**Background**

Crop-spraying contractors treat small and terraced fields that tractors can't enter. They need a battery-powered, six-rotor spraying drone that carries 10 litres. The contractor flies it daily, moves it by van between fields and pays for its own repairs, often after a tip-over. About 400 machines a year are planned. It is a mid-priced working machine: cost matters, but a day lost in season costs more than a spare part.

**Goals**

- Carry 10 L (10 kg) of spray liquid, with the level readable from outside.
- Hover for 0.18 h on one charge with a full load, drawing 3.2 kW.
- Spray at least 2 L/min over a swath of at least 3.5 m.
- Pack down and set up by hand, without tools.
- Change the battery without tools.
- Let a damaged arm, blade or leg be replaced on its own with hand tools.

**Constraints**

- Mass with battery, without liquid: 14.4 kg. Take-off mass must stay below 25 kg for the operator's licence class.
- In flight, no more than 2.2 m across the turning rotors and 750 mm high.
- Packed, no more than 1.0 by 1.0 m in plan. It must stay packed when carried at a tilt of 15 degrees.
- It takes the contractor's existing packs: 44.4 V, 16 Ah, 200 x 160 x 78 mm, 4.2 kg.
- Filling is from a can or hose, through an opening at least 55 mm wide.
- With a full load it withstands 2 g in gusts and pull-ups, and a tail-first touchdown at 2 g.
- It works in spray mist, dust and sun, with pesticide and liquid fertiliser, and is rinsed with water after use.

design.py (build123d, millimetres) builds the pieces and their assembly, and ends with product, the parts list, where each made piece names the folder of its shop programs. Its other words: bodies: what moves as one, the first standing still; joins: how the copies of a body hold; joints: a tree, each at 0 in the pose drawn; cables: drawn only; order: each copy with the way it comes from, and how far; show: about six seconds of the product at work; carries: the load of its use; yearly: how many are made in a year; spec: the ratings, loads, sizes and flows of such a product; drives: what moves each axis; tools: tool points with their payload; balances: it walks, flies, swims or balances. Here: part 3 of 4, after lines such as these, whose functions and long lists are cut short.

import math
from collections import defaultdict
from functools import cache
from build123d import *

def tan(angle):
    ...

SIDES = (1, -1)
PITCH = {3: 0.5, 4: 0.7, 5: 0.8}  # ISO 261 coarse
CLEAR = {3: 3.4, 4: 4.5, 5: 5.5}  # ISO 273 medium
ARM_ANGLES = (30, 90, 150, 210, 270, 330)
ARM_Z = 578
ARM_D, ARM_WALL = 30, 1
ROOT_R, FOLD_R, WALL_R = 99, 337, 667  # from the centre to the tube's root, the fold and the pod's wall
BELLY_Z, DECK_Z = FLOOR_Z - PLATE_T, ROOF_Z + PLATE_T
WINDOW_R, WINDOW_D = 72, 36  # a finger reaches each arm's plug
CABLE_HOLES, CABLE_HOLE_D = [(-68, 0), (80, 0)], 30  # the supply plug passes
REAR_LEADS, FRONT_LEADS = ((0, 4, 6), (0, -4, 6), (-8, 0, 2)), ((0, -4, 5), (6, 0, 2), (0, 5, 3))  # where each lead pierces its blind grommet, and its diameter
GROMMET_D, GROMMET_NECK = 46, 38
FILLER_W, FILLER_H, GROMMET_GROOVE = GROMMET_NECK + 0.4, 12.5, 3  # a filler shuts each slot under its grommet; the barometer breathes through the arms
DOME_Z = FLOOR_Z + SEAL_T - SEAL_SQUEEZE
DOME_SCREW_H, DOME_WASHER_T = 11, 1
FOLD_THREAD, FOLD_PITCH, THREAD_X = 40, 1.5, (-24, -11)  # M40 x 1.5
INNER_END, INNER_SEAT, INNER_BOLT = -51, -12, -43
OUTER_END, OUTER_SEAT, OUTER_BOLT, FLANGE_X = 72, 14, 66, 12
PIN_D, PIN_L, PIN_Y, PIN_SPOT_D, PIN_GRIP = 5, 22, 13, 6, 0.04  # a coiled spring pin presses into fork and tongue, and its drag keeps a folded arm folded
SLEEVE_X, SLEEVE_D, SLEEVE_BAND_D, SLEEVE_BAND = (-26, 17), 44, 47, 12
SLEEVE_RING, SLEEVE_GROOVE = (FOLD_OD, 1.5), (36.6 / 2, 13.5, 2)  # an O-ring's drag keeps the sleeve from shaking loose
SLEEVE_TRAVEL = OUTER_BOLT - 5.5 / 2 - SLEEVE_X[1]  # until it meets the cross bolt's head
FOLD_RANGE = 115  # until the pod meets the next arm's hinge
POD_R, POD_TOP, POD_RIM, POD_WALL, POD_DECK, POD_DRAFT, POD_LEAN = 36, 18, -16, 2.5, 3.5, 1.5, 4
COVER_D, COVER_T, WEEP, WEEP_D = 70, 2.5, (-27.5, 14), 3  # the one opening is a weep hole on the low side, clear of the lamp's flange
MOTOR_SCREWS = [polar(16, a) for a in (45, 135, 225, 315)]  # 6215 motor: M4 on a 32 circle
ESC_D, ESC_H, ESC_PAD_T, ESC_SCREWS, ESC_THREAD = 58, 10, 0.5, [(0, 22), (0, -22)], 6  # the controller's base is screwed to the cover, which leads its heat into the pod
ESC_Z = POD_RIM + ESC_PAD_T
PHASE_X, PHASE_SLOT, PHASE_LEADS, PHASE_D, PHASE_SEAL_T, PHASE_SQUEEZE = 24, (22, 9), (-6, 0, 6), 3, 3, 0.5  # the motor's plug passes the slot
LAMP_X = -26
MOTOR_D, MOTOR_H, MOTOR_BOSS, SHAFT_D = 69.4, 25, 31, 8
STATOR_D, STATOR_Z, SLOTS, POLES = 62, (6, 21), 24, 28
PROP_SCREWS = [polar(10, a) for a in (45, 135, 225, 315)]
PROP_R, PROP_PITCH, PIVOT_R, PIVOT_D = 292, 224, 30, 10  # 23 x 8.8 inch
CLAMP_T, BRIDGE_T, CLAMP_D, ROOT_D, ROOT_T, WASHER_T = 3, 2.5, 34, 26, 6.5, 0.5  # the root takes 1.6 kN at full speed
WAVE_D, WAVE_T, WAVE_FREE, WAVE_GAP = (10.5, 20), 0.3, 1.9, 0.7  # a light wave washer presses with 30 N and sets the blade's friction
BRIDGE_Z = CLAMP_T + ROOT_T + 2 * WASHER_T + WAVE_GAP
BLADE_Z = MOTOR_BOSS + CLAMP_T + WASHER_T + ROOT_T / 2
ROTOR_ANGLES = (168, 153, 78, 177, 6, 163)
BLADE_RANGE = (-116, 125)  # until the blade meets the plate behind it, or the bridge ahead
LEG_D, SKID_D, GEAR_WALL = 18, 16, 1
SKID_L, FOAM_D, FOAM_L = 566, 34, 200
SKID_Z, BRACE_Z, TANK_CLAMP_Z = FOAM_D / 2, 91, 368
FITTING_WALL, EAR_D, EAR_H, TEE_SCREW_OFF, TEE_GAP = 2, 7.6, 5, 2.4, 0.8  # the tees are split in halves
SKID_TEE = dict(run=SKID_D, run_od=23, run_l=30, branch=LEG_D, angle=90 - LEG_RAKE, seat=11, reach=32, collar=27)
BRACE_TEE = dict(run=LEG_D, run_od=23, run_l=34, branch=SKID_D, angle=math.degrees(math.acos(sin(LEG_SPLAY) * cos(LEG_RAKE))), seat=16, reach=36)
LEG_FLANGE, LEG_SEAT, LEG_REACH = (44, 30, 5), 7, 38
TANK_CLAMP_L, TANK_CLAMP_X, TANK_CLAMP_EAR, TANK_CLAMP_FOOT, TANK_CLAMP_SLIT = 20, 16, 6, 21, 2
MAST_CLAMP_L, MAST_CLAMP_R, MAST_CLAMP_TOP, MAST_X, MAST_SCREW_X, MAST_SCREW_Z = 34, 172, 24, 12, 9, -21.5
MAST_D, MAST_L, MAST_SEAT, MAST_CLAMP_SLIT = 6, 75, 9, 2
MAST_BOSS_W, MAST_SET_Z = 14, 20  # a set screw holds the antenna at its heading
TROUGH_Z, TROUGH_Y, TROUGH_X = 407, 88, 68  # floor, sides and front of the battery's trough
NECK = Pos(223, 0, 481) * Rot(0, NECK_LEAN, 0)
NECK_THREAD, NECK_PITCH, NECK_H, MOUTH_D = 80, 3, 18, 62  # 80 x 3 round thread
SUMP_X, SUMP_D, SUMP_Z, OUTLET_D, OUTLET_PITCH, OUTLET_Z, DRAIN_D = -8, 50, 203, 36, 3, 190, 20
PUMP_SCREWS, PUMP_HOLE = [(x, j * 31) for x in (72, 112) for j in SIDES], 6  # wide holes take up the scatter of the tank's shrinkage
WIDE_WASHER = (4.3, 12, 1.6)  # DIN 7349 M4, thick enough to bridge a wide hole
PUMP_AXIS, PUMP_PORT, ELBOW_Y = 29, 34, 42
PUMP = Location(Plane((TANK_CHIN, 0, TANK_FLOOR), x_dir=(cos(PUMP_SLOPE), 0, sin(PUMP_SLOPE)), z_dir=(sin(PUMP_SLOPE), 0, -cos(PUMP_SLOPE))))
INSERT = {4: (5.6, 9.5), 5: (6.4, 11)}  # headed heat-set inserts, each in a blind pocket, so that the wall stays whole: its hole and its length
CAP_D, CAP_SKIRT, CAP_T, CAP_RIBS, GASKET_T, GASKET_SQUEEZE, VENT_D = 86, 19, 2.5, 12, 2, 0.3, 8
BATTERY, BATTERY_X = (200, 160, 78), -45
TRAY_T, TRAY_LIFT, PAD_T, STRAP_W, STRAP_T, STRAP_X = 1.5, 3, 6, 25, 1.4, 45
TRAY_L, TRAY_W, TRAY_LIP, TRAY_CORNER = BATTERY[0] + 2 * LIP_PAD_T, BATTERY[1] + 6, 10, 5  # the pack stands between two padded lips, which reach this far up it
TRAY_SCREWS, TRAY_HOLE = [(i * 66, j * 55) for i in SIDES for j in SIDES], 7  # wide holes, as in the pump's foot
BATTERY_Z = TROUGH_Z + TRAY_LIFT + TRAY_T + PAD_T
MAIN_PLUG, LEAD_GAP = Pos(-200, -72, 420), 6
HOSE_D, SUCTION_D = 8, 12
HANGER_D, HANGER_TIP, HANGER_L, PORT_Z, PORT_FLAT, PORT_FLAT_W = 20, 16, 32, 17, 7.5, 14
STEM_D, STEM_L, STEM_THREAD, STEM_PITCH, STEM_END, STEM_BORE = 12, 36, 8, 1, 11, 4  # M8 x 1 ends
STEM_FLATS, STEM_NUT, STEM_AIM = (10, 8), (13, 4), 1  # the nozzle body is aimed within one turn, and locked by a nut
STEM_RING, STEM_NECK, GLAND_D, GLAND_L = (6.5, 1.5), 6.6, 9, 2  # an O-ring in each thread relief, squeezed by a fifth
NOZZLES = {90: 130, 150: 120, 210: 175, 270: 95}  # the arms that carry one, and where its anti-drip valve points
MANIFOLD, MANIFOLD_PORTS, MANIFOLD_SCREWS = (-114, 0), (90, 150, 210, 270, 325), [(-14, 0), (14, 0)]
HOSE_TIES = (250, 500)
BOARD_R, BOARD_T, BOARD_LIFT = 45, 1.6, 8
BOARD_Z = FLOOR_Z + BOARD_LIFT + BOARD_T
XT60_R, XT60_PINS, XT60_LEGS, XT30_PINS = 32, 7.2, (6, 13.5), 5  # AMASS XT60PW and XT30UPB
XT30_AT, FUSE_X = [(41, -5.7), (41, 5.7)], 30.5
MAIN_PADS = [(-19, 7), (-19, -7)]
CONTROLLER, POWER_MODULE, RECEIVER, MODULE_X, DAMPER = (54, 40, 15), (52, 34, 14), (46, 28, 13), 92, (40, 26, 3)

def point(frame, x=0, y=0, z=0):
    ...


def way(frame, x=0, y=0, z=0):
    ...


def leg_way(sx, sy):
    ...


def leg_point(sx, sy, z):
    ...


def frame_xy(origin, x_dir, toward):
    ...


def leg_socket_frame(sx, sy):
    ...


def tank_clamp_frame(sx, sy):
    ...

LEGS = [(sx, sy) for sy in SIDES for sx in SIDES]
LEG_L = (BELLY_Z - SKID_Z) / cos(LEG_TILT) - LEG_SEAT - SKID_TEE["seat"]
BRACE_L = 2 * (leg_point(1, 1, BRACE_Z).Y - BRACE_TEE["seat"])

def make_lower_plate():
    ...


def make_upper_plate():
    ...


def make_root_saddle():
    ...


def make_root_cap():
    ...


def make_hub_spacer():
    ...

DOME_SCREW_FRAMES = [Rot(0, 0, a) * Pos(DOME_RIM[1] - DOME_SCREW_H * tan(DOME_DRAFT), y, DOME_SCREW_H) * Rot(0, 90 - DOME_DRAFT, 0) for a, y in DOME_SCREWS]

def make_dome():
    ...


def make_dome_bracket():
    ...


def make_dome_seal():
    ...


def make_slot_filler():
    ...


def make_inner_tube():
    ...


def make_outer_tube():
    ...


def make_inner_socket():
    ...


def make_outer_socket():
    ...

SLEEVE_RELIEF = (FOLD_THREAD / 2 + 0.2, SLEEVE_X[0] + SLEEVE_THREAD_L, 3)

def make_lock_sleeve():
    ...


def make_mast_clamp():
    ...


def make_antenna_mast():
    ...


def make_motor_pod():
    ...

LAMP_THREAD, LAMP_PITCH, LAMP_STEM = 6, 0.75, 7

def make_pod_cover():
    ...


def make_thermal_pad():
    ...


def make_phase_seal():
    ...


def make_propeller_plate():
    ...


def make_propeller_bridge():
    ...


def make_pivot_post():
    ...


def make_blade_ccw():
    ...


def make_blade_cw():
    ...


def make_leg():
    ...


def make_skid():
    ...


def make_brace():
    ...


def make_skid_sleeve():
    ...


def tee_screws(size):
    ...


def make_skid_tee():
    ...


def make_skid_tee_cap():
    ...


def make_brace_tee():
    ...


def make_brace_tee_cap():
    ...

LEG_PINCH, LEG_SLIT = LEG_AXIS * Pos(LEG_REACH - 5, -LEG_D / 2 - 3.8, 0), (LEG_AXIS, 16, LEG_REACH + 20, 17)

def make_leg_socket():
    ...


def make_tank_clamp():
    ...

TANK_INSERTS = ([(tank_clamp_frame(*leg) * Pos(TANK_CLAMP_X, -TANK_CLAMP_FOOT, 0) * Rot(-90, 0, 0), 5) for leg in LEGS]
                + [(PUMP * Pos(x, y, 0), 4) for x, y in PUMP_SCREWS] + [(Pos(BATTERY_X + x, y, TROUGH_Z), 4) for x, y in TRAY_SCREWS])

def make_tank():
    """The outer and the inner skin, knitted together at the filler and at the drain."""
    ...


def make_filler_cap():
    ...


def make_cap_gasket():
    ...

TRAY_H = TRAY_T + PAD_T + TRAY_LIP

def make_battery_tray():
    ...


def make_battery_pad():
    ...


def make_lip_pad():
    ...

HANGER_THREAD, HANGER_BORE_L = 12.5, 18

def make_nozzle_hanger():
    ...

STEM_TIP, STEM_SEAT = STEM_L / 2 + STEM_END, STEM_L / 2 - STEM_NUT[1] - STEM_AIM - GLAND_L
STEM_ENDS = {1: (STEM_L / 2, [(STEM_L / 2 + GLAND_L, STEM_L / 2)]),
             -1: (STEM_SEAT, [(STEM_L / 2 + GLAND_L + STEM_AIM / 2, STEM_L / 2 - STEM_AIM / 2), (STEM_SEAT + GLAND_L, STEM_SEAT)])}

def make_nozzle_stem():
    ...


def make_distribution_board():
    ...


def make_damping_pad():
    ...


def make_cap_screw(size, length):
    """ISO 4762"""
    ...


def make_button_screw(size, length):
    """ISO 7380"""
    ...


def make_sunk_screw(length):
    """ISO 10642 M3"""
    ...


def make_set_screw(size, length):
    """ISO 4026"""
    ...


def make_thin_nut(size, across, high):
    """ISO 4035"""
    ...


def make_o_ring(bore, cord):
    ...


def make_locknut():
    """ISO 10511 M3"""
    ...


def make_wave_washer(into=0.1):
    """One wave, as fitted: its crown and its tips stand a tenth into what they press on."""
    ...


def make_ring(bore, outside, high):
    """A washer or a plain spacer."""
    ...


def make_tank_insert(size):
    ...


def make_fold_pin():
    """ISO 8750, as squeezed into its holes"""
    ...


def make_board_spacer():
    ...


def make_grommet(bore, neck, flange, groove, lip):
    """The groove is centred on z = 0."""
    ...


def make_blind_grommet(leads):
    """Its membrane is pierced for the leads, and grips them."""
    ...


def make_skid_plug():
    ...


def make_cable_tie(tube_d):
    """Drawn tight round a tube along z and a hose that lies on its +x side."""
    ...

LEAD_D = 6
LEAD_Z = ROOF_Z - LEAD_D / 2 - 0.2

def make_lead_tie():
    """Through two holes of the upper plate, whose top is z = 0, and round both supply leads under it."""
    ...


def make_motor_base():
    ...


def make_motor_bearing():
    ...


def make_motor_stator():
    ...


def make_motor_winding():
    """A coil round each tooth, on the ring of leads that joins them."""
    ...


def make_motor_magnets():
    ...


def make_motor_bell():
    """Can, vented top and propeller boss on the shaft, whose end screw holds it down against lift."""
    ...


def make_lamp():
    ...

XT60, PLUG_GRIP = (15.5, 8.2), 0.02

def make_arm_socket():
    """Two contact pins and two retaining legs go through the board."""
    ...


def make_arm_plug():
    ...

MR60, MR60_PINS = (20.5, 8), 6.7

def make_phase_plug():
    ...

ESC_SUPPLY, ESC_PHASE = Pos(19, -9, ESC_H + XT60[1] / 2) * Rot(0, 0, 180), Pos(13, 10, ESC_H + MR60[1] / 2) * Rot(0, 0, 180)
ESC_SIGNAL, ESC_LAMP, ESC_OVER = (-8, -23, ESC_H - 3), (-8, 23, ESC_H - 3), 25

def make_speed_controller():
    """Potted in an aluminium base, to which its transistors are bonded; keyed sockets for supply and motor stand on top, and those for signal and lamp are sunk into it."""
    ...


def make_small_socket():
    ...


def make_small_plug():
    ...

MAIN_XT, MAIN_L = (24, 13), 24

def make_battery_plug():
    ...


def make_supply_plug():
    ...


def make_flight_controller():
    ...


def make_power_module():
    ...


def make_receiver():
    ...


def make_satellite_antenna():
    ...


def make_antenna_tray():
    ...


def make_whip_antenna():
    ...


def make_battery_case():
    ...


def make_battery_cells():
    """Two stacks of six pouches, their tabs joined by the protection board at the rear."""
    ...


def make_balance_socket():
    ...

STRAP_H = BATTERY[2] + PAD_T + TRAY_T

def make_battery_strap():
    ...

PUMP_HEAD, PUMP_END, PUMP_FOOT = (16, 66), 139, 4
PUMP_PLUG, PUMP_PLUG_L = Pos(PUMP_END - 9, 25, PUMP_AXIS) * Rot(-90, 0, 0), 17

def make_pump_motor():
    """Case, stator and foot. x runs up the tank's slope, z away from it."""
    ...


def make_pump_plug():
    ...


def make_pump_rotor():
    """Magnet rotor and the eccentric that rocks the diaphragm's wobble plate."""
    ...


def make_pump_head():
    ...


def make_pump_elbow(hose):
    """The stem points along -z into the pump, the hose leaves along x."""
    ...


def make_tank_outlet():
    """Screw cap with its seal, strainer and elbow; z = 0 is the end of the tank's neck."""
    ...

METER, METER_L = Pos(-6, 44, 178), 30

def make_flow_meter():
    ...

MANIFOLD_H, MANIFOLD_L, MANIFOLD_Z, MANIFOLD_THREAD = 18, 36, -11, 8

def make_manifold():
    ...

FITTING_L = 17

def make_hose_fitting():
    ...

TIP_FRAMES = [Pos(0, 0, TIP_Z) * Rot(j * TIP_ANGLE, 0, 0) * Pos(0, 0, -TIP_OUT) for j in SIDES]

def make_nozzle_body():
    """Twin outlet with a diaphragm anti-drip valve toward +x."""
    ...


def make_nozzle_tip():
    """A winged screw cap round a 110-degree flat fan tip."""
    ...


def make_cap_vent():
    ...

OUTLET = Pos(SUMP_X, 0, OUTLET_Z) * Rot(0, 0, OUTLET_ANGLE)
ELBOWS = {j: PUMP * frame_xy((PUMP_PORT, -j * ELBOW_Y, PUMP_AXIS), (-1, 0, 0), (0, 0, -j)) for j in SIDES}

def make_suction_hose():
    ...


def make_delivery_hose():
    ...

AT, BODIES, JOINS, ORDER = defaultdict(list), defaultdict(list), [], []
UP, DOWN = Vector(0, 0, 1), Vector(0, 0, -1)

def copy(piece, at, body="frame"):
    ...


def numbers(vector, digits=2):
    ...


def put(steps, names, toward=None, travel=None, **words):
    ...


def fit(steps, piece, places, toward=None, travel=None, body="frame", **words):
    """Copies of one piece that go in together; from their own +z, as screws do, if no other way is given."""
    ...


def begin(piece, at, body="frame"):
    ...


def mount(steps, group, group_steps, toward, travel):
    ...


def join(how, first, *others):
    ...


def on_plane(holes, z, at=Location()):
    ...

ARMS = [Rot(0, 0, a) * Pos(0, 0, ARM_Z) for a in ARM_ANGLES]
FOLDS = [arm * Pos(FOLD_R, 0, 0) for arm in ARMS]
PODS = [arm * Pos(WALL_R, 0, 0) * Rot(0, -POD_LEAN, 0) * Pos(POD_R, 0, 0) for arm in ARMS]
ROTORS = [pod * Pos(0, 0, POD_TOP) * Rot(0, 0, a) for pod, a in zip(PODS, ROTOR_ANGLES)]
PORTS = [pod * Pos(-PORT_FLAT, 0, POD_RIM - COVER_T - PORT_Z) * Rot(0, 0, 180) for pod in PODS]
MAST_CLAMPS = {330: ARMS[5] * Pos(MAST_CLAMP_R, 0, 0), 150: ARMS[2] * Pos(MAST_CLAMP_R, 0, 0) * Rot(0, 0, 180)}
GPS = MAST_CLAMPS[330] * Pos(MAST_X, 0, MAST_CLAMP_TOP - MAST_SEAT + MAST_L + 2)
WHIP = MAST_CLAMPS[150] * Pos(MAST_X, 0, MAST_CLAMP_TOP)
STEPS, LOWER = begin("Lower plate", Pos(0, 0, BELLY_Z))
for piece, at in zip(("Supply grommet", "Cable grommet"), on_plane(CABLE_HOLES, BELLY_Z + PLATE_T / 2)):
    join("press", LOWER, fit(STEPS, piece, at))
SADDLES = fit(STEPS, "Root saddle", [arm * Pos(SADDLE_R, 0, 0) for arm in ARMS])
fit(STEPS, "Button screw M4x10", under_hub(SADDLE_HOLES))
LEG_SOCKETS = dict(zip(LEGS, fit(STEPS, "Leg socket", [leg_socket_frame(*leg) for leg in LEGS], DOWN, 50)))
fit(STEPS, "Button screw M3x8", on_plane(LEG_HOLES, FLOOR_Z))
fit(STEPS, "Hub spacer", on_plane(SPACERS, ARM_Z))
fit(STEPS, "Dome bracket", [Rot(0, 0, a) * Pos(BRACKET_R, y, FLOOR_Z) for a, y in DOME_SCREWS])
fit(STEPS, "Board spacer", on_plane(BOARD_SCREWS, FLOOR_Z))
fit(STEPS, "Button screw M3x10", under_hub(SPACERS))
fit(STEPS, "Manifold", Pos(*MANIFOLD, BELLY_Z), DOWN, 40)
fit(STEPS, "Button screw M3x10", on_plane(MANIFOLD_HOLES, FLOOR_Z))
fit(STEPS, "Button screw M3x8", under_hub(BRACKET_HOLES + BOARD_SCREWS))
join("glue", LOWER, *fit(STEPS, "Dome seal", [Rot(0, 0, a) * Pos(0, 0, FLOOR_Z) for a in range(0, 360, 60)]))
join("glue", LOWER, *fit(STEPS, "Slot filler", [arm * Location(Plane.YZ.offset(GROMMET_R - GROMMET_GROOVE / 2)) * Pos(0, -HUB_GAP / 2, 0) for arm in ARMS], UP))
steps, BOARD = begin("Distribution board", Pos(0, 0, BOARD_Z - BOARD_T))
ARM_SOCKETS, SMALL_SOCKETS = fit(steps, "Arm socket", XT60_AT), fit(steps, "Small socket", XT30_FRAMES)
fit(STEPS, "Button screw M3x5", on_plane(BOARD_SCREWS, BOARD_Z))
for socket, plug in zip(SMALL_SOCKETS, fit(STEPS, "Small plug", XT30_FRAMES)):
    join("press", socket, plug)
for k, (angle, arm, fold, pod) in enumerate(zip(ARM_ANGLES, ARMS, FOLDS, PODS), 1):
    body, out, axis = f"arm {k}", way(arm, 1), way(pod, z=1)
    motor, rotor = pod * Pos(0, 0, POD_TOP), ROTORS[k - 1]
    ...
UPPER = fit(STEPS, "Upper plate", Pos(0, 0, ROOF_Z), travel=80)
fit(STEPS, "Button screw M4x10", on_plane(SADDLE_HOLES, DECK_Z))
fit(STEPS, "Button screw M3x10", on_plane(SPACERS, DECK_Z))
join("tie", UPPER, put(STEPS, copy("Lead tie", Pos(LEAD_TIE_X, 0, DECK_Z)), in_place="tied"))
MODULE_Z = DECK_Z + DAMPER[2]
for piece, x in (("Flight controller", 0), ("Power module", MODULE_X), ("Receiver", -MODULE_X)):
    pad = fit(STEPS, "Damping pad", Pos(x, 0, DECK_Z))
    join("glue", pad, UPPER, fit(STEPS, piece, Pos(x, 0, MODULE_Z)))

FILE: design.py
# The tank with its pump, plumbing and tray
tank_steps, TANK = begin("Tank", Location())
for at, size in TANK_INSERTS:  # pressed in hot, so that the HDPE flows round the knurls
    join("press", TANK, fit(tank_steps, f"Tank insert M{size}", at, travel=15))
put(tank_steps, [copy(piece, PUMP, owner) for piece, owner in (("Pump motor", "frame"), ("Pump head", "frame"), ("Pump rotor", "pump"))], way(PUMP, z=1), 40)
fit(tank_steps, "Wide washer", on_plane(PUMP_SCREWS, PUMP_FOOT, PUMP))
fit(tank_steps, "Button screw M4x12", on_plane(PUMP_SCREWS, PUMP_FOOT + WIDE_WASHER[2], PUMP))
join("press", "Pump motor-1", fit(tank_steps, "Pump plug", PUMP * PUMP_PLUG, travel=10))
outlet = fit(tank_steps, "Tank outlet", OUTLET, DOWN, 50)
elbows = [fit(tank_steps, piece, ELBOWS[j]) for piece, j in (("Suction elbow", -1), ("Delivery elbow", 1))]
join("press", "Pump head-1", *elbows)
join("press", put(tank_steps, copy("Suction hose", Location()), in_place="threaded"), outlet, elbows[0])
join("press", put(tank_steps, copy("Delivery hose", Location()), in_place="threaded"), elbows[1], fit(tank_steps, "Flow meter", METER, Vector(-1, 0, 0), 15))
tray = Pos(BATTERY_X, 0, TROUGH_Z + TRAY_LIFT)
fit(tank_steps, "Tray washer", on_plane(TRAY_SCREWS, -TRAY_LIFT, tray))
TRAY = fit(tank_steps, "Battery tray", tray, travel=50)
fit(tank_steps, "Wide washer", on_plane(TRAY_SCREWS, TRAY_T, tray))
fit(tank_steps, "Button screw M4x12", on_plane(TRAY_SCREWS, TRAY_T + WIDE_WASHER[2], tray))
join("glue", TRAY, *fit(tank_steps, "Battery pad", [tray * Pos(0, y, TRAY_T) for x, y in TRAY_SCREWS if x > 0]))
for i in SIDES:
    join("glue", TRAY, fit(tank_steps, "Lip pad", tray * Pos(i * TRAY_L / 2, 0, TRAY_H - TRAY_LIP / 2) * Rot(0, -90 * i, 0), travel=10))


def leg_in(leg):
    name = fit(STEPS, "Leg", frame_xy(leg_point(*leg, BELLY_Z) + leg_way(*leg) * LEG_SEAT, leg_way(*leg), (1, 0, 0)), leg_way(*leg), LEG_L)
    fit(STEPS, "Cap screw M3x10", leg_socket_frame(*leg) * LEG_PINCH * Pos(0, 0, EAR_H), travel=16)
    join("clamp", name, LEG_SOCKETS[leg])
    return name


def split_tee(piece, size, at, *gripped):
    halves = fit(STEPS, piece, at, way(at, z=-1), 20), fit(STEPS, piece + " cap", at, travel=20)
    fit(STEPS, "Cap screw M3x10", on_plane(tee_screws(size), EAR_H, at), travel=16)
    for name in gripped:
        join("clamp", name, *halves)


# The left legs take the tank; the right legs are pushed up through their clamps last
LEFT, RIGHT = LEGS[:2], LEGS[2:]
tubes = {leg: leg_in(leg) for leg in LEFT}
clamps = {leg: fit(STEPS, "Tank clamp", tank_clamp_frame(*leg), leg_way(*leg), 400) for leg in LEFT}
mount(STEPS, "tank", tank_steps, Vector(0, -1, 0), 400)
clamps |= {leg: fit(STEPS, "Tank clamp", tank_clamp_frame(*leg), way(tank_clamp_frame(*leg), y=1), 30) for leg in RIGHT}
tubes |= {leg: leg_in(leg) for leg in RIGHT}
for leg in LEGS:
    fit(STEPS, "Cap screw M5x35", tank_clamp_frame(*leg) * Pos(TANK_CLAMP_X, TANK_CLAMP_EAR, 0) * Rot(-90, 0, 0), travel=45)
    join("clamp", tubes[leg], clamps[leg])
for pair in zip(LEFT, RIGHT):
    brace = fit(STEPS, "Brace", Pos(leg_point(*pair[0], BRACE_Z).X, -BRACE_L / 2, BRACE_Z) * Rot(0, 0, 90), Vector(pair[0][0], 0, 0), 40)
    for leg in pair:
        split_tee("Brace tee", BRACE_TEE, frame_xy(leg_point(*leg, BRACE_Z), -leg_way(*leg), (0, -leg[1], 0)), tubes[leg], brace)
for pair in (LEFT, RIGHT):
    middle = Pos(0, leg_point(*pair[0], SKID_Z).Y, SKID_Z)
    skid = fit(STEPS, "Skid", middle * Pos(-SKID_L / 2, 0, 0), Vector(0, pair[0][1], 0), 40)
    for leg in pair:
        split_tee("Skid tee", SKID_TEE, frame_xy(leg_point(*leg, SKID_Z), (-leg[0], 0, 0), -leg_way(*leg)), tubes[leg], skid)
        end = middle * Rot(0, 0, 90 - 90 * leg[0]) * Pos(SKID_L / 2, 0, 0)
        join("press", skid, fit(STEPS, "Skid sleeve", end * Pos(-FOAM_L, 0, 0), way(end, 1), FOAM_L + 10), fit(STEPS, "Skid plug", end * Rot(0, 90, 0)))

# Nozzle drops, ties and antennas
LEG_TIES = {(-1, -1): (425, 470), (1, -1): (388, 510)}
LEG_TIE_ANGLE = {(-1, -1): 60, (1, -1): 10}


def leg_tie(leg, z):
    """x points from the leg toward what is tied to it."""
    outward = way(tank_clamp_frame(*leg), y=1)
    return Location(Plane(leg_point(*leg, z), x_dir=outward.cross(leg_way(*leg)), z_dir=leg_way(*leg))) * Rot(0, 0, LEG_TIE_ANGLE[leg])

for angle, valve in NOZZLES.items():
    k = ARM_ANGLES.index(angle) + 1
    body, down = f"arm {k}", way(PODS[k - 1], z=-1)
    stem = PODS[k - 1] * Pos(0, 0, POD_RIM - COVER_T - HANGER_L - STEM_L / 2)
    nozzle = stem * Pos(0, 0, -STEM_L / 2) * Rot(0, 0, valve - angle)
    fit(STEPS, "Hose fitting", PORTS[k - 1], way(PORTS[k - 1], 1), 15, body)
    steps, name = begin("Nozzle stem", stem, body)
    fit(steps, "Stem nut", nozzle, down, 20, body)
    for end in SIDES:
        join("press", name, fit(steps, "Stem ring", stem * Pos(0, 0, end * (STEM_L + GLAND_L) / 2), down * -end, 15, body))
    mount(STEPS, f"stem {k}", steps, down, 20)
    fit(STEPS, "Nozzle body", nozzle, down, 20, body)
    for at in TIP_FRAMES:
        fit(STEPS, "Nozzle tip", nozzle * at, way(nozzle * at, z=-1), 15, body)
    for r, owner, piece in zip(HOSE_TIES, ("frame", body), ("Inner tube", "Outer tube")):
        join("tie", f"{piece}-{k}", put(STEPS, copy("Arm tie", ARMS[k - 1] * Pos(r, 0, 0) * Rot(0, 90, 0), owner), in_place="tied"))
for leg, heights in LEG_TIES.items():
    join("tie", tubes[leg], *put(STEPS, [copy("Leg tie", leg_tie(leg, z)) for z in heights], in_place="tied"))
mast = fit(STEPS, "Antenna mast", GPS * Pos(0, 0, -MAST_L - 2))
join("glue", mast, put(STEPS, [copy("Antenna tray", GPS), copy("Satellite antenna", GPS)], UP, 20)[0])
fit(STEPS, "Whip antenna", WHIP)
for at in MAST_CLAMPS.values():
    fit(STEPS, "Set screw M3x4", at * Pos(MAST_X, -MAST_BOSS_W / 2, MAST_SET_Z) * Rot(90, 0, 0), travel=10)

# Dome, propellers, battery and cap
fit(STEPS, "Dome", Pos(0, 0, DOME_Z), travel=120)
for at in DOME_SCREW_FRAMES:
    fit(STEPS, "Dome washer", Pos(0, 0, DOME_Z) * at, travel=15)
    fit(STEPS, "Button screw M3x6", Pos(0, 0, DOME_Z) * at * Pos(0, 0, DOME_WASHER_T), travel=15)
HANDS = [-1, 1] * 3  # seen from above; the front left rotor turns clockwise
PIVOTS = [[rotor * Rot(0, 0, a) * Pos(PIVOT_R, 0, BLADE_Z) for a in (0, 180)] for rotor in ROTORS]
BLADES = []
for k, (rotor, pivots, hand) in enumerate(zip(ROTORS, PIVOTS, HANDS), 1):
    body = f"rotor {k}"
    steps, plate = begin("Propeller plate", rotor * Pos(0, 0, MOTOR_BOSS), body)
    posts = [at * Pos(0, 0, MOTOR_BOSS - BLADE_Z) for at in pivots]
    join("press", plate, *fit(steps, "Pivot post", posts, way(rotor, z=-1), 20, body))
    fit(steps, "Blade washer", [at * Pos(0, 0, CLAMP_T) for at in posts], body=body)
    blades = [fit(steps, "Blade CCW" if hand > 0 else "Blade CW", at, body=f"blade {k}{tag}") for at, tag in zip(pivots, "ab")]
    BLADES.append(list(zip(blades, fit(steps, "Blade washer", [at * Pos(0, 0, ROOT_T / 2) for at in pivots], body=body))))
    fit(steps, "Wave washer", [at * Pos(0, 0, BRIDGE_Z - WAVE_GAP) for at in posts], body=body)
    fit(steps, "Propeller bridge", rotor * Pos(0, 0, MOTOR_BOSS + BRIDGE_Z), body=body)
    fit(steps, "Button screw M4x8", [at * Pos(0, 0, BRIDGE_Z + BRIDGE_T) for at in posts], body=body)
    mount(STEPS, f"propeller {k}", steps, way(rotor, z=1), 30)
    fit(STEPS, "Button screw M3x8", on_plane(PROP_SCREWS, MOTOR_BOSS + CLAMP_T, rotor), body=body)
PACK = Pos(BATTERY_X, 0, BATTERY_Z + BATTERY[2] / 2)
put(STEPS, [copy("Battery case", PACK), copy("Battery cells", PACK), copy("Balance socket", PACK * Pos(-BATTERY[0] / 2, -64, 22))], path=[[0, 0, TRAY_LIP + 1], [-300, 0, 0]])
join("glue", "Battery case-1", "Balance socket-1")  # it comes on the pack, on a short lead of its own
for strap in put(STEPS, [copy("Battery strap", Pos(BATTERY_X + i * STRAP_X, 0, TROUGH_Z + TRAY_LIFT + STRAP_H / 2)) for i in SIDES], in_place="tied"):
    join("tie", strap, "Battery case-1", TRAY)  # closed by hook and loop, and opened for each battery change
PLUG = MAIN_PLUG * Rot(-90, 0, 0) * Rot(0, 0, 90)
join("press", fit(STEPS, "Supply plug", PLUG, Vector(-1, 0, 0), 40), fit(STEPS, "Battery plug", PLUG, travel=20))
CAP = NECK * Pos(0, 0, GASKET_T - GASKET_SQUEEZE)
steps, cap = begin("Filler cap", CAP, "cap")
join("press", cap, fit(steps, "Cap gasket", CAP * Pos(0, 0, -GASKET_T), way(CAP, z=-1), 30, "cap"))
join("snap", cap, fit(steps, "Cap vent", CAP, body="cap"))
mount(STEPS, "cap", steps, way(CAP, z=1), 25)


# ---------------------------------------------------------------- cables and hoses

def run(d, finish, corners):
    """A cable through its corners, each a point on the frame or (body, point), rounded to three diameters."""
    corners = [c if isinstance(c, tuple) and isinstance(c[0], str) else ("frame", c) for c in corners]
    points = [Vector(p) for _, p in corners]
    ways = [(b - a).normalized() for a, b in zip(points, points[1:])]
    through = [(corners[0][0], points[0], ways[0])]
    for (body, _), p, before, after in zip(corners[1:], points[1:], ways, ways[1:]):
        reach = 3.1 * d * tan(before.get_angle(after) / 2)
        through += [(body, p - before * reach, before), (body, p + after * reach, after)] if reach > 0.5 else [(body, p, (before + after).normalized())]
    through.append((corners[-1][0], points[-1], ways[-1]))
    return {"d": d, "finish": finish, "through": [[body, numbers(p, 1), numbers(w, 3)] for body, p, w in through]}


def over_fold(k, y, z):
    """Both poles lie one over the other: they pass each cross bolt on its plain shank's hinge side, and bend round the pin alike, 13 mm from it."""
    return [("frame" if x < 0 else f"arm {k + 1}", point(FOLDS[k], x, y + aside, z)) for x, aside in ((INNER_BOLT - 14, 7), (INNER_BOLT + 6, 7), (-14, 0), (20, 0), (OUTER_BOLT - 10, 7), (OUTER_BOLT + 14, 7))]


def through_arm(k, y, z):
    """Along arm k into its pod. It snakes in both tubes: 55 mm of slack, of which the fold takes 26, and an opened cover the rest."""
    arm, body = ARMS[k], f"arm {k + 1}"
    inner, outer = ([point(arm, start + 26 * n, y + (13 - abs(y)) * (-1) ** (n + count), z) for n in range(count)] for start, count in ((152, 5), (FOLD_R + 104, 8)))
    return [point(arm, 128, y, z), *inner, *over_fold(k, y, z), *[(body, p) for p in outer], (body, point(PODS[k], -POD_R - 20, y - 3, z))]


def down_front_leg(side):
    """From the front grommet down the front right leg, to under the tank's belt."""
    ties = [leg_tie((1, -1), z) for z in LEG_TIES[1, -1][::-1]]
    return [point(ties[0], 13.3, side, -16), point(ties[0], 13.3, side, 18), (92 + side, -146, 440), point(ties[1], 13.3, side, -18), point(ties[1], 13.3, side, 10)]


RED, BLACK, CLEAR_HOSE = "red rubber", "black rubber", "clear"
HOSE_SAG = -SLEEVE_BAND_D / 2 - HOSE_D / 2 - 2  # just clear of the lock sleeve
SIGNAL_SOCKETS, TOP = [(20, 8), (-20, 12), (-20, 8), (-20, -8), (20, -12), (20, -8)], MODULE_Z + CONTROLLER[2] - 4
CABLES = []
for k, (angle, arm, pod) in enumerate(zip(ARM_ANGLES, ARMS, PODS)):
    body, plug_z = f"arm {k + 1}", BOARD_Z + XT60[1] / 2 - ARM_Z
    base = pod * Pos(0, 0, ESC_Z)
    for j, colour in ((1, RED), (-1, BLACK)):
        y = j * XT60_PINS / 2
        CABLES.append(run(4, colour, [point(arm, XT60_R + 27, y, plug_z), point(arm, 68, y, plug_z), point(arm, 96, y, j * 2.1), *through_arm(k, 0, j * 2.1), *[(body, point(base * ESC_SUPPLY, x, y)) for x in (36, 27)]]))
    socket = Vector(*SIGNAL_SOCKETS[k], TOP)
    CABLES.append(run(2, "white rubber", [socket, socket + UP * 14, point(arm, WINDOW_R - 6, 4, socket.Z + 14 - ARM_Z), point(arm, WINDOW_R - 6, 4, 6.5), *through_arm(k, -2.5, 0),
                                          *[(body, point(base, *p)) for p in ((-26, -5, ESC_OVER), (*ESC_SIGNAL[:2], ESC_OVER), ESC_SIGNAL)]]))
    CABLES.append(run(10, "black fabric", over_fold(k, 0, 0)))
    for n, y in enumerate(PHASE_LEADS):  # a loop long enough to hold the cover 35 mm off
        plug, back, level = point(Pos(0, 0, ESC_Z) * ESC_PHASE, 23, (1 - n) * MR60_PINS), -19.5 - 1.5 * n, 5
        corners = [(PHASE_X, y, POD_TOP + STATOR_Z[0] - 2.1), (PHASE_X, y, level), (0, plug.Y - 18, level), (back, plug.Y - 18, level), (back, plug.Y, plug.Z), plug]
        CABLES.append(run(PHASE_D, BLACK, [(body, point(pod, *corner)) for corner in corners]))
    CABLES.append(run(2, BLACK, [(body, point(base, *p)) for p in ((LAMP_X, 0, LAMP_STEM - COVER_T - ESC_PAD_T), (LAMP_X, 0, ESC_OVER), (*ESC_LAMP[:2], ESC_OVER), ESC_LAMP)]))
    if angle in NOZZLES:
        port, low, tied = Pos(*MANIFOLD, BELLY_Z + MANIFOLD_Z) * Rot(0, 0, angle), BELLY_Z + MANIFOLD_Z - ARM_Z, -(ARM_D + HOSE_D) / 2 - 0.3
        lead = [point(port, 124), point(arm, 150, 0, low)] if angle in (90, 270) else [point(port, 53), point(arm, 178, 0, low)]
        inner, outer = HOSE_TIES
        CABLES.append(run(HOSE_D, CLEAR_HOSE, [point(port, MANIFOLD_L), *lead, point(arm, 200, 0, low), point(arm, inner - 14, 0, tied), point(arm, inner + 14, 0, tied), point(arm, inner + 36, 0, HOSE_SAG),
                                               (body, point(arm, 420, 0, HOSE_SAG)), (body, point(arm, outer - 20, 0, tied)), (body, point(arm, outer + 20, 0, tied)),
                                               (body, point(PORTS[k], 70)), (body, point(PORTS[k], FITTING_L))]))
for j, (x, y) in zip(SIDES, MAIN_PADS):  # both poles are sleeved in black
    hole, plug = CABLE_HOLES[0][0], MAIN_PLUG.position + UP * (j * LEAD_GAP)
    CABLES.append(run(LEAD_D, BLACK, [(x, y, BOARD_Z), (x, y, LEAD_Z), (hole, j * 4, LEAD_Z), (hole, j * 4, 513), (-150 - 4 * j, -66 + 4 * j, 513), (plug.X, -122 - 4 * j, 462), (plug.X, -122 - 4 * j, plug.Z), (plug.X, plug.Y - MAIN_L, plug.Z)]))
    CABLES.append(run(LEAD_D, BLACK, [(plug.X, plug.Y + MAIN_L, plug.Z), (plug.X, -14, plug.Z), (-172, -14, plug.Z + 24), (BATTERY_X - BATTERY[0] / 2, -14, plug.Z + 24)]))
hole = CABLE_HOLES[1][0]
rising = [leg_tie((-1, -1), z) for z in LEG_TIES[-1, -1]]
inlet = Pos(*MANIFOLD, BELLY_Z + MANIFOLD_Z) * Rot(0, 0, MANIFOLD_PORTS[-1])
CABLES += [
    run(HOSE_D, CLEAR_HOSE, [point(METER, -METER_L), point(METER, -56), (-62, -30, 182), (-36, -68, 214), (-36, -122, 262), (-36, -178, 346), (-40, -182, 380), point(rising[0], 13.3, 0, 16), point(rising[1], 13.3, 0, -14),
                             (-22, -92, 512), point(inlet, 90), point(inlet, MANIFOLD_L)]),
    run(5, BLACK, [(*XT30_AT[0], BOARD_Z + 16), (*XT30_AT[0], 597), (hole, -4, 597), (hole, -4, 530), (76, -72, 530), *down_front_leg(1.2), (128, -122, 335), *[point(PUMP * PUMP_PLUG, 1.5, 0, PUMP_PLUG_L + z) for z in (20, 0)]]),
    run(2, BLACK, [(20, -4, TOP), (20, -4, 632), (58, -28, 632), (58, -28, 590), (hole + 6, 0, 578), (hole + 6, 0, 528), (82, -72, 528), *down_front_leg(-2.4), (132, -125, 330), *[point(PUMP * PUMP_PLUG, -2.5, 0, PUMP_PLUG_L + z) for z in (20, 0)]]),
    run(2, BLACK, [point(METER, 0, 0, -8), point(METER, 0, 0, -16), point(PUMP, 14, -24, 62), point(PUMP, PUMP_END - 9, 0, 62), point(PUMP, PUMP_END - 9, 0, PUMP_AXIS + 24)]),
    run(4, RED, [(*XT30_AT[1], BOARD_Z + 16), (*XT30_AT[1], MODULE_Z + 7), (MODULE_X - POWER_MODULE[0] / 2, XT30_AT[1][1], MODULE_Z + 7)]),
    run(3, BLACK, [(MODULE_X - POWER_MODULE[0] / 2, 12, MODULE_Z + 7), (CONTROLLER[0] / 2, 12, MODULE_Z + 7)]),
    run(3, BLACK, [(RECEIVER[0] / 2 - MODULE_X, 0, MODULE_Z + 7), (-CONTROLLER[0] / 2, 0, MODULE_Z + 7)]),
    run(3, BLACK, [point(GPS, 19, 0, -2), point(GPS, 19, 0, -18), point(GPS, 8, 4, -56), point(GPS, 9, 21, -72), point(GPS, 9, 21, -126), (hole, 5, 536), (hole, 5, 580), (68, 28, 590), (68, 28, 636), (20, 4, 636), (20, 4, TOP)]),
    run(2, BLACK, [point(WHIP, 0, 4, 5), point(WHIP, 0, 22, 5), point(WHIP, 0, 22, -76), (-100, 22, 526), (CABLE_HOLES[0][0] - 8, 0, 526), (CABLE_HOLES[0][0] - 8, 0, 570), (-72, 30, 590), (-72, 30, MODULE_Z + 7), (-86, 28, MODULE_Z + 7), (-86, RECEIVER[1] / 2, MODULE_Z + 7)]),
]


# ---------------------------------------------------------------- the product

if __name__ == "__main__":
    assembly = Compound(children=[
        *[at * make_lower_plate() for at in AT["Lower plate"]],  # Lower plate
        *[at * make_blind_grommet(REAR_LEADS) for at in AT["Supply grommet"]],  # Supply grommet
        *[at * make_blind_grommet(FRONT_LEADS) for at in AT["Cable grommet"]],  # Cable grommet
        *[at * make_root_saddle() for at in AT["Root saddle"]],  # Root saddle
        *[at * make_button_screw(4, 10) for at in AT["Button screw M4x10"]],  # Button screw M4x10
        *[at * make_leg_socket() for at in AT["Leg socket"]],  # Leg socket
        *[at * make_button_screw(3, 8) for at in AT["Button screw M3x8"]],  # Button screw M3x8
        *[at * make_hub_spacer() for at in AT["Hub spacer"]],  # Hub spacer
        *[at * make_dome_bracket() for at in AT["Dome bracket"]],  # Dome bracket
        *[at * make_board_spacer() for at in AT["Board spacer"]],  # Board spacer
        *[at * make_button_screw(3, 10) for at in AT["Button screw M3x10"]],  # Button screw M3x10
        *[at * make_manifold() for at in AT["Manifold"]],  # Manifold
        *[at * make_dome_seal() for at in AT["Dome seal"]],  # Dome seal
        *[at * make_slot_filler() for at in AT["Slot filler"]],  # Slot filler
        *[at * make_distribution_board() for at in AT["Distribution board"]],  # Distribution board
        *[at * make_arm_socket() for at in AT["Arm socket"]],  # Arm socket
        *[at * make_small_socket() for at in AT["Small socket"]],  # Small socket
        *[at * make_button_screw(3, 5) for at in AT["Button screw M3x5"]],  # Button screw M3x5
        *[at * make_small_plug() for at in AT["Small plug"]],  # Small plug
        *[at * make_motor_pod() for at in AT["Motor pod"]],  # Motor pod
        *[at * make_motor_base() for at in AT["Motor base"]],  # Motor base
        *[at * make_motor_stator() for at in AT["Motor stator"]],  # Motor stator
        *[at * make_motor_winding() for at in AT["Motor winding"]],  # Motor winding
        *[at * make_motor_bearing() for at in AT["Motor bearing"]],  # Motor bearing
        *[at * make_motor_bell() for at in AT["Motor bell"]],  # Motor bell
        *[at * make_motor_magnets() for at in AT["Motor magnets"]],  # Motor magnets
        *[at * make_phase_seal() for at in AT["Phase seal"]],  # Phase seal
        *[at * make_thermal_pad() for at in AT["Thermal pad"]],  # Thermal pad
        *[at * make_speed_controller() for at in AT["Speed controller"]],  # Speed controller
        *[at * make_phase_plug() for at in AT["Phase plug"]],  # Phase plug
        *[at * make_pod_cover() for at in AT["Pod cover"]],  # Pod cover
        *[at * make_lamp() for at in AT["Lamp"]],  # Lamp
        *[at * make_thin_nut(LAMP_THREAD, 10, 3) for at in AT["Lamp nut"]],  # Lamp nut
        *[at * make_inner_tube() for at in AT["Inner tube"]],  # Inner tube
        *[at * make_inner_socket() for at in AT["Inner socket"]],  # Inner socket
        *[at * make_outer_socket() for at in AT["Outer socket"]],  # Outer socket
        *[at * make_fold_pin() for at in AT["Fold pin"]],  # Fold pin
        *[at * make_lock_sleeve() for at in AT["Lock sleeve"]],  # Lock sleeve
        *[at * make_o_ring(*SLEEVE_RING) for at in AT["Sleeve ring"]],  # Sleeve ring
        *[at * make_outer_tube() for at in AT["Outer tube"]],  # Outer tube
        *[at * make_cap_screw(3, 40) for at in AT["Cap screw M3x40"]],  # Cap screw M3x40
        *[at * make_locknut() for at in AT["Locknut M3"]],  # Locknut M3
        *[at * make_button_screw(3, 6) for at in AT["Button screw M3x6"]],  # Button screw M3x6
        *[at * make_cap_screw(3, 12) for at in AT["Cap screw M3x12"]],  # Cap screw M3x12
        *[at * make_grommet(ARM_D - 0.4, GROMMET_NECK, GROMMET_D, GROMMET_GROOVE, 3) for at in AT["Arm grommet"]],  # Arm grommet
        *[at * make_root_cap() for at in AT["Root cap"]],  # Root cap
        *[at * make_cap_screw(4, 16) for at in AT["Cap screw M4x16"]],  # Cap screw M4x16
        *[at * make_arm_plug() for at in AT["Arm plug"]],  # Arm plug
        *[at * make_nozzle_hanger() for at in AT["Nozzle hanger"]],  # Nozzle hanger
        *[at * make_sunk_screw(8) for at in AT["Sunk screw M3x8"]],  # Sunk screw M3x8
        *[at * make_mast_clamp() for at in AT["Mast clamp"]],  # Mast clamp
        *[at * make_cap_screw(3, 10) for at in AT["Cap screw M3x10"]],  # Cap screw M3x10
        *[at * make_upper_plate() for at in AT["Upper plate"]],  # Upper plate
        *[at * make_lead_tie() for at in AT["Lead tie"]],  # Lead tie
        *[at * make_damping_pad() for at in AT["Damping pad"]],  # Damping pad
        *[at * make_flight_controller() for at in AT["Flight controller"]],  # Flight controller
        *[at * make_power_module() for at in AT["Power module"]],  # Power module
        *[at * make_receiver() for at in AT["Receiver"]],  # Receiver
        *[at * make_tank() for at in AT["Tank"]],  # Tank
        *[at * make_tank_insert(5) for at in AT["Tank insert M5"]],  # Tank insert M5
        *[at * make_tank_insert(4) for at in AT["Tank insert M4"]],  # Tank insert M4
        *[at * make_pump_motor() for at in AT["Pump motor"]],  # Pump motor
        *[at * make_pump_head() for at in AT["Pump head"]],  # Pump head
        *[at * make_pump_rotor() for at in AT["Pump rotor"]],  # Pump rotor
        *[at * make_pump_plug() for at in AT["Pump plug"]],  # Pump plug
        *[at * make_ring(*WIDE_WASHER) for at in AT["Wide washer"]],  # Wide washer
        *[at * make_button_screw(4, 12) for at in AT["Button screw M4x12"]],  # Button screw M4x12
        *[at * make_tank_outlet() for at in AT["Tank outlet"]],  # Tank outlet
        *[at * make_pump_elbow(SUCTION_D) for at in AT["Suction elbow"]],  # Suction elbow
        *[at * make_pump_elbow(HOSE_D) for at in AT["Delivery elbow"]],  # Delivery elbow
        *[at * make_suction_hose() for at in AT["Suction hose"]],  # Suction hose
        *[at * make_delivery_hose() for at in AT["Delivery hose"]],  # Delivery hose
        *[at * make_flow_meter() for at in AT["Flow meter"]],  # Flow meter
        *[at * make_ring(CLEAR[4], 14, TRAY_LIFT) for at in AT["Tray washer"]],  # Tray washer
        *[at * make_battery_tray() for at in AT["Battery tray"]],  # Battery tray
        *[at * make_battery_pad() for at in AT["Battery pad"]],  # Battery pad
        *[at * make_lip_pad() for at in AT["Lip pad"]],  # Lip pad
        *[at * make_leg() for at in AT["Leg"]],  # Leg
        *[at * make_tank_clamp() for at in AT["Tank clamp"]],  # Tank clamp
        *[at * make_cap_screw(5, 35) for at in AT["Cap screw M5x35"]],  # Cap screw M5x35
        *[at * make_brace() for at in AT["Brace"]],  # Brace
        *[at * make_brace_tee() for at in AT["Brace tee"]],  # Brace tee
        *[at * make_brace_tee_cap() for at in AT["Brace tee cap"]],  # Brace tee cap
        *[at * make_skid() for at in AT["Skid"]],  # Skid
        *[at * make_skid_tee() for at in AT["Skid tee"]],  # Skid tee
        *[at * make_skid_tee_cap() for at in AT["Skid tee cap"]],  # Skid tee cap
        *[at * make_skid_sleeve() for at in AT["Skid sleeve"]],  # Skid sleeve
        *[at * make_skid_plug() for at in AT["Skid plug"]],  # Skid plug
        *[at * make_hose_fitting() for at in AT["Hose fitting"]],  # Hose fitting
        *[at * make_nozzle_stem() for at in AT["Nozzle stem"]],  # Nozzle stem
        *[at * make_thin_nut(STEM_THREAD, *STEM_NUT) for at in AT["Stem nut"]],  # Stem nut
        *[at * make_o_ring(*STEM_RING) for at in AT["Stem ring"]],  # Stem ring
        *[at * make_nozzle_body() for at in AT["Nozzle body"]],  # Nozzle body
        *[at * make_nozzle_tip() for at in AT["Nozzle tip"]],  # Nozzle tip
        *[at * make_cable_tie(ARM_D) for at in AT["Arm tie"]],  # Arm tie
        *[at * make_cable_tie(LEG_D) for at in AT["Leg tie"]],  # Leg tie
        *[at * make_antenna_mast() for at in AT["Antenna mast"]],  # Antenna mast
        *[at * make_antenna_tray() for at in AT["Antenna tray"]],  # Antenna tray
        *[at * make_satellite_antenna() for at in AT["Satellite antenna"]],  # Satellite antenna
        *[at * make_whip_antenna() for at in AT["Whip antenna"]],  # Whip antenna
        *[at * make_set_screw(3, 4) for at in AT["Set screw M3x4"]],  # Set screw M3x4
        *[at * make_dome() for at in AT["Dome"]],  # Dome
        *[at * make_ring(3, 7, DOME_WASHER_T) for at in AT["Dome washer"]],  # Dome washer
        *[at * make_propeller_plate() for at in AT["Propeller plate"]],  # Propeller plate
        *[at * make_ring(PIVOT_D + 0.2, 22, WASHER_T) for at in AT["Blade washer"]],  # Blade washer
        *[at * make_blade_cw() for at in AT["Blade CW"]],  # Blade CW
        *[at * make_propeller_bridge() for at in AT["Propeller bridge"]],  # Propeller bridge
        *[at * make_pivot_post() for at in AT["Pivot post"]],  # Pivot post
        *[at * make_wave_washer() for at in AT["Wave washer"]],  # Wave washer
        *[at * make_button_screw(4, 8) for at in AT["Button screw M4x8"]],  # Button screw M4x8
        *[at * make_blade_ccw() for at in AT["Blade CCW"]],  # Blade CCW
        *[at * make_battery_case() for at in AT["Battery case"]],  # Battery case
        *[at * make_battery_cells() for at in AT["Battery cells"]],  # Battery cells
        *[at * make_balance_socket() for at in AT["Balance socket"]],  # Balance socket
        *[at * make_battery_strap() for at in AT["Battery strap"]],  # Battery strap
        *[at * make_supply_plug() for at in AT["Supply plug"]],  # Supply plug
        *[at * make_battery_plug() for at in AT["Battery plug"]],  # Battery plug
        *[at * make_filler_cap() for at in AT["Filler cap"]],  # Filler cap
        *[at * make_cap_gasket() for at in AT["Cap gasket"]],  # Cap gasket
        *[at * make_cap_vent() for at in AT["Cap vent"]],  # Cap vent
    ])


def thread(male, d, pitch, start, end):
    return {"male": male, "d": d, "pitch": pitch, "from": numbers(start), "to": numbers(end)}

def made(name, material, finish, **words):
    return {name: {"folder": name.lower().replace(" ", "_"), "material": material, "finish": finish, **words}}


def bought(name, what, finish, grams, material, **words):
    return {name: {"bought": what, "finish": finish, "grams": grams, "material": material, **words}}


ALUMINIUM, EXTRUSION, SHEET, DIE_CAST, LAMINATE = "aluminium 6061-T6", "aluminium 6063-T6", "aluminium 5052-H32", "aluminium A380", "phenolic laminate"
SKID_ALLOY = "aluminium 7075-T6"  # its overhang takes the landing
ANODISED, CARBON, PAINT, PLASTIC = "#232528 anodised", "#1d1e21 plastic", "#1f2023 paint", "black plastic"
MOTOR = "brushless outrunner motor 6215, 180 rpm/V, 44.4 V 1800 W"
PUMP_UNIT = "brushless motor 44 to 61 V 60 W with driver and diaphragm pump head, 5 L/min, 0.35 MPa, IP67"
PACK_UNIT = "lithium-polymer battery 12S 44.4 V 16 Ah 20C with protection board and thermistor"
GPS_UNIT = "satellite antenna with compass and sealed safety button, 5 V"
PIECES = {
    **made("Lower plate", LAMINATE, CARBON), **made("Upper plate", LAMINATE, CARBON), **made("Battery tray", SHEET, ANODISED),
    **made("Root saddle", ALUMINIUM, ANODISED), **made("Root cap", ALUMINIUM, ANODISED), **made("Hub spacer", ALUMINIUM, "#a3202b anodised"),
    **made("Dome", "ASA", "white plastic"), **made("Dome bracket", SHEET, ANODISED), **made("Slot filler", "rubber EPDM", BLACK),
    **made("Dome seal", "foam", BLACK),  # soft closed-cell EPDM sponge, ASTM D1056 2A1
    **made("Inner tube", ALUMINIUM, ANODISED), **made("Outer tube", ALUMINIUM, ANODISED),
    **made("Inner socket", ALUMINIUM, ANODISED, threads=[thread(True, FOLD_THREAD, FOLD_PITCH, (THREAD_X[0], 0, 0), (THREAD_X[1], 0, 0))]),
    **made("Outer socket", ALUMINIUM, ANODISED),
    **made("Lock sleeve", ALUMINIUM, ANODISED, threads=[thread(False, FOLD_THREAD, FOLD_PITCH, (SLEEVE_X[0], 0, 0), (SLEEVE_RELIEF[1], 0, 0))]),
    **made("Mast clamp", EXTRUSION, ANODISED), **made("Antenna mast", ALUMINIUM, ANODISED),
    **made("Motor pod", DIE_CAST, PAINT), **made("Pod cover", SHEET, ANODISED), **made("Phase seal", "rubber EPDM", BLACK),
    **made("Thermal pad", "silicone", "grey rubber"),  # ceramic-filled, 1.5 W/m K
    **made("Propeller plate", ALUMINIUM, ANODISED), **made("Propeller bridge", ALUMINIUM, ANODISED), **made("Pivot post", "stainless steel 303", "stainless steel"),
    **made("Blade CW", "PA6-GF30", PLASTIC), **made("Blade CCW", "PA6-GF30", PLASTIC),
    **made("Leg", ALUMINIUM, ANODISED), **made("Skid", SKID_ALLOY, ANODISED), **made("Brace", ALUMINIUM, ANODISED), **made("Skid sleeve", "foam", "#222326 rubber"),
    **made("Leg socket", DIE_CAST, PAINT), **made("Tank clamp", EXTRUSION, ANODISED),
    **made("Skid tee", DIE_CAST, PAINT), **made("Skid tee cap", DIE_CAST, PAINT), **made("Brace tee", DIE_CAST, PAINT), **made("Brace tee cap", DIE_CAST, PAINT),
    **made("Tank", "HDPE", "#f1f0ea plastic", threads=[thread(True, NECK_THREAD, NECK_PITCH, point(NECK, z=-2), point(NECK, z=-NECK_H)), thread(True, OUTLET_D, OUTLET_PITCH, (SUMP_X, 0, OUTLET_Z + 2), (SUMP_X, 0, SUMP_Z - 2))]),
    **made("Filler cap", "PP", "#1668c8 plastic", threads=[thread(False, NECK_THREAD, NECK_PITCH, (0, 0, -CAP_SKIRT), (0, 0, -GASKET_T))]),
    **made("Cap gasket", "rubber EPDM", BLACK), **made("Battery pad", "foam", BLACK), **made("Lip pad", "foam", BLACK), **made("Damping pad", "foam", "grey rubber"),
    **made("Nozzle hanger", ALUMINIUM, ANODISED, threads=[thread(False, STEM_THREAD, STEM_PITCH, (0, 0, GLAND_L - HANGER_L), (0, 0, HANGER_THREAD - HANGER_L))]),
    **made("Nozzle stem", ALUMINIUM, "aluminium", threads=[thread(True, STEM_THREAD, STEM_PITCH, (0, 0, k * STEM_TIP), (0, 0, k * (shoulder + GLAND_L))) for k, (shoulder, _) in STEM_ENDS.items()]),
    **made("Distribution board", "FR4", "green plastic"),
    **bought("Motor base", MOTOR, ANODISED, 55, "aluminium", threads=[thread(False, 4, PITCH[4], (x, y, 0), (x, y, 8)) for x, y in MOTOR_SCREWS]),
    **bought("Motor stator", MOTOR, "steel", 112, "steel"), **bought("Motor winding", MOTOR, "copper", 62, "copper"),
    **bought("Motor bearing", MOTOR, "steel", 7, "steel"), **bought("Motor magnets", MOTOR, "nickel", 38, "steel"),
    **bought("Motor bell", MOTOR, ANODISED, 80, "steel", threads=[thread(False, 3, PITCH[3], (x, y, MOTOR_BOSS), (x, y, 23)) for x, y in PROP_SCREWS]),
    **bought("Speed controller", "field-oriented motor controller 12S 80 A, potted in an aluminium base, IP67", ANODISED, 70, "aluminium",
             threads=[thread(False, 3, PITCH[3], (x, y, 0), (x, y, ESC_THREAD)) for x, y in ESC_SCREWS]),
    **bought("Phase plug", "MR60 three-pole plug 60 A", "yellow plastic", 5, "PA6"), **bought("Pump plug", "sealed six-pole plug 5 A, IP67", PLASTIC, 5, "PA6"),
    **bought("Lamp", "green LED navigation lamp 5 V 1 W, M6 x 0.75 stem", "#7df2c6 plastic", 5, "PC", threads=[thread(True, LAMP_THREAD, LAMP_PITCH, (0, 0, 0), (0, 0, LAMP_STEM))]),
    **bought("Arm socket", "XT60PW socket 60 A", "yellow plastic", 4, "PA6"), **bought("Arm plug", "XT60 plug 60 A", "yellow plastic", 4, "PA6"),
    **bought("Small socket", "XT30UPB socket 30 A", "yellow plastic", 1, "PA6"), **bought("Small plug", "XT30U plug 30 A", "yellow plastic", 1, "PA6"),
    **bought("Supply plug", "anti-spark plug 150 A, 280 A peak", "#e08a2c plastic", 14, "PA6"), **bought("Battery plug", "anti-spark socket 150 A, 280 A peak", PLASTIC, 14, "PA6"),
    **bought("Flight controller", "crop-spraying flight controller 5 V with gyros, accelerometers, barometer and safety-button input", "dark grey plastic", 56, "aluminium"),
    **bought("Power module", "power module 12S to 5 V 3 A with fuse and voltage monitor", PLASTIC, 41, "aluminium"), **bought("Receiver", "radio receiver 2.4 GHz, 5 V", PLASTIC, 18, "ABS"),
    **bought("Satellite antenna", GPS_UNIT, "white plastic", 28, "ASA"), **bought("Antenna tray", GPS_UNIT, "grey plastic", 6, "ASA"), **bought("Whip antenna", "whip antenna 2.4 GHz", PLASTIC, 4, "TPE"),
    **bought("Battery case", PACK_UNIT, "#17181a plastic", 260, "PVC"), **bought("Battery cells", PACK_UNIT, "aluminium", 3930, "aluminium"), **bought("Balance socket", PACK_UNIT, "#d9dd62 plastic", 3, "PA6"),
    **bought("Battery strap", "hook-and-loop battery strap 25 x 600", "black fabric", 14, "fabric"),
    **bought("Pump motor", PUMP_UNIT, PAINT, 215, "aluminium"), **bought("Pump rotor", PUMP_UNIT, "steel", 85, "steel"), **bought("Pump head", PUMP_UNIT, PLASTIC, 90, "PA6"),
    **bought("Suction elbow", "push-in stem elbow 12 mm", "#9aa0a6 plastic", 12, "acetal"), **bought("Delivery elbow", "push-in stem elbow 8 mm", "#9aa0a6 plastic", 8, "acetal"),
    **bought("Tank outlet", "tank outlet cap 36 x 3 with seal, strainer and 12 mm push-in elbow", PLASTIC, 22, "PP", threads=[thread(False, OUTLET_D, OUTLET_PITCH, (0, 0, 10), (0, 0, 0))]),
    **bought("Flow meter", "turbine flow meter 5 V, 8 mm push-in", "dark grey plastic", 24, "acetal"),
    **bought("Manifold", "push-in manifold 8 mm, one in and four out", PLASTIC, 36, "acetal", threads=[thread(False, 3, PITCH[3], (x, y, 0), (x, y, -MANIFOLD_THREAD)) for x, y in MANIFOLD_SCREWS]),
    **bought("Suction hose", "polyurethane hose 12 x 9", "clear", 7, "TPU"), **bought("Delivery hose", "polyurethane hose 8 x 5", "clear", 5, "TPU"),
    **bought("Hose fitting", "push-in fitting M5 for 8 mm hose, with seal", "#c9ced2 plastic", 5, "acetal", threads=[thread(True, 5, PITCH[5], (0, 0, 0), (-3.5, 0, 0))]),
    **bought("Nozzle body", "twin nozzle body with anti-drip valve, M8 x 1 brass insert", PLASTIC, 26, "acetal",
             threads=[thread(False, STEM_THREAD, STEM_PITCH, (0, 0, -GLAND_L), (0, 0, -STEM_END - 1)), *[thread(True, 14, 1.5, point(at, z=-7), at.position) for at in TIP_FRAMES]]),
    **bought("Nozzle tip", "nozzle cap with gasket and flat fan tip 110-01, 0.39 L/min at 0.3 MPa", "#f0e03a plastic", 6, "acetal", threads=[thread(False, 14, 1.5, (0, 0, 0), (0, 0, -7))]),
    **bought("Cap vent", "snap-in breather valve 8 mm", "#1668c8 plastic", 1, "silicone"),
    **bought("Arm grommet", "rubber grommet 30 x 38", BLACK, 8, "rubber EPDM"),
    **bought("Supply grommet", "blind rubber grommet 30, pierced 6, 6 and 2", BLACK, 4, "rubber EPDM"), **bought("Cable grommet", "blind rubber grommet 30, pierced 5, 3 and 2", BLACK, 4, "rubber EPDM"),
    **bought("Skid plug", "end plug for tube 16 x 1, head 30", "#222326 plastic", 2, "TPE"), **bought("Tray washer", f"spacer washer 4.5 x 14 x {TRAY_LIFT}", "aluminium", 1.1, "aluminium"),
    **bought("Dome washer", "rubber washer 3 x 7 x 1", BLACK, 0.1, "rubber EPDM"), **bought("Wide washer", "heavy washer DIN 7349 M4, 4.3 x 12 x 1.6", "stainless steel", 1.2, "stainless steel 304"),
    **bought("Arm tie", "cable tie 4 x 200", PLASTIC, 1, "PA6"), **bought("Leg tie", "cable tie 4 x 150", PLASTIC, 1, "PA6"), **bought("Lead tie", "cable tie 2.5 x 100", PLASTIC, 0.3, "PA6"),
    **bought("Board spacer", "hexagon spacer M3 x 8, tapped through", "brass", 0.8, "brass", threads=[thread(False, 3, PITCH[3], (0, 0, 0), (0, 0, BOARD_LIFT))]),
    **bought("Blade washer", "nylon shim washer 10.2 x 22 x 0.5", PLASTIC, 0.15, "PA6"),
    **bought("Wave washer", f"wave spring washer {WAVE_D[0]} x {WAVE_D[1]} x {WAVE_T}, {WAVE_FREE} high when free, 25 N/mm", "stainless steel", 0.5, "stainless spring steel 301", flexible=True),
    **{name: {"bought": f"ISO4035 M{size}x{pitch}", "finish": "stainless steel"} for name, size, pitch in (("Lamp nut", LAMP_THREAD, LAMP_PITCH), ("Stem nut", STEM_THREAD, STEM_PITCH))},
    **{name: {"bought": f"ORING {bore}x{cord}", "finish": BLACK, "material": "rubber EPDM"} for name, (bore, cord) in (("Sleeve ring", SLEEVE_RING), ("Stem ring", STEM_RING))},
    **bought("Fold pin", f"coiled spring pin ISO 8750 {PIN_D} x {PIN_L}", "stainless steel", 2, "stainless spring steel 301"),
    **{f"Tank insert M{size}": {"bought": f"knurled brass heat-set insert M{size} with head", "finish": "brass", "material": "brass", "grams": grams,
                                "threads": [thread(False, size, PITCH[size], (0, 0, 0), (0, 0, -INSERT[size][1]))]} for size, grams in ((4, 1.8), (5, 2))},
    **{name: {"bought": f"{standard} {name.split()[-1]}", "finish": "stainless steel"} for name in AT
       for kind, standard in (("Cap screw", "ISO4762"), ("Button screw", "ISO7380"), ("Sunk screw", "ISO10642"), ("Set screw", "ISO4026"), ("Locknut", "ISO10511")) if name.startswith(kind)},
}

JOINTS, DRIVES, UNSCREW = [], [], THREAD_X[1] - SLEEVE_X[0]
PARKED = {}  # for transport each clamp stands across its arm, and both blades lie back along it
for k, angle in enumerate(ROTOR_ANGLES, 1):
    PARKED |= {f"rotor {k}": 90 - angle, f"blade {k}a": 90, f"blade {k}b": -90}
for k, (fold, rotor, hand) in enumerate(zip(FOLDS, ROTORS, HANDS), 1):
    axis, following = numbers(way(rotor, z=1), 5), k % 6 + 1
    JOINTS += [
        {"name": f"fold {k}", "type": "hinge", "on": "frame", "moves": f"arm {k}", "at": numbers(point(fold, 0, PIN_Y), 3), "axis": [0, 0, 1], "range": [0, FOLD_RANGE],
         "after": {**PARKED, f"lock {k}.slide": SLEEVE_TRAVEL, f"lock {following}.slide": SLEEVE_TRAVEL, f"fold {following}": 90}, "holds_by": [f"Fold pin-{k}", f"Outer socket-{k}"]},
        {"name": f"lock {k}", "type": "turn-slide", "on": f"arm {k}", "moves": f"sleeve {k}", "at": numbers(fold.position, 3), "axis": numbers(way(fold, 1), 5), "range": [0, SLEEVE_TRAVEL]},
        {"name": f"rotor {k}", "type": "hinge", "on": f"arm {k}", "moves": f"rotor {k}", "at": numbers(rotor.position, 3), "axis": axis}]
    JOINTS += [{"name": f"blade {k}{tag}", "type": "hinge", "on": f"rotor {k}", "moves": f"blade {k}{tag}", "at": numbers(pivot.position, 3), "axis": axis, "range": sorted(hand * end for end in BLADE_RANGE), "holds_by": [washer, name]}
               for tag, pivot, (name, washer) in zip("ab", PIVOTS[k - 1], BLADES[k - 1])]
    DRIVES.append({"joint": f"rotor {k}", "by": [f"Motor stator-{k}", f"Motor magnets-{k}"], "rated": 1.3, "peak": 2.4, "speed": 5300 * 6, "brake": False})  # 0.053 N m/A at 25 and 45 A
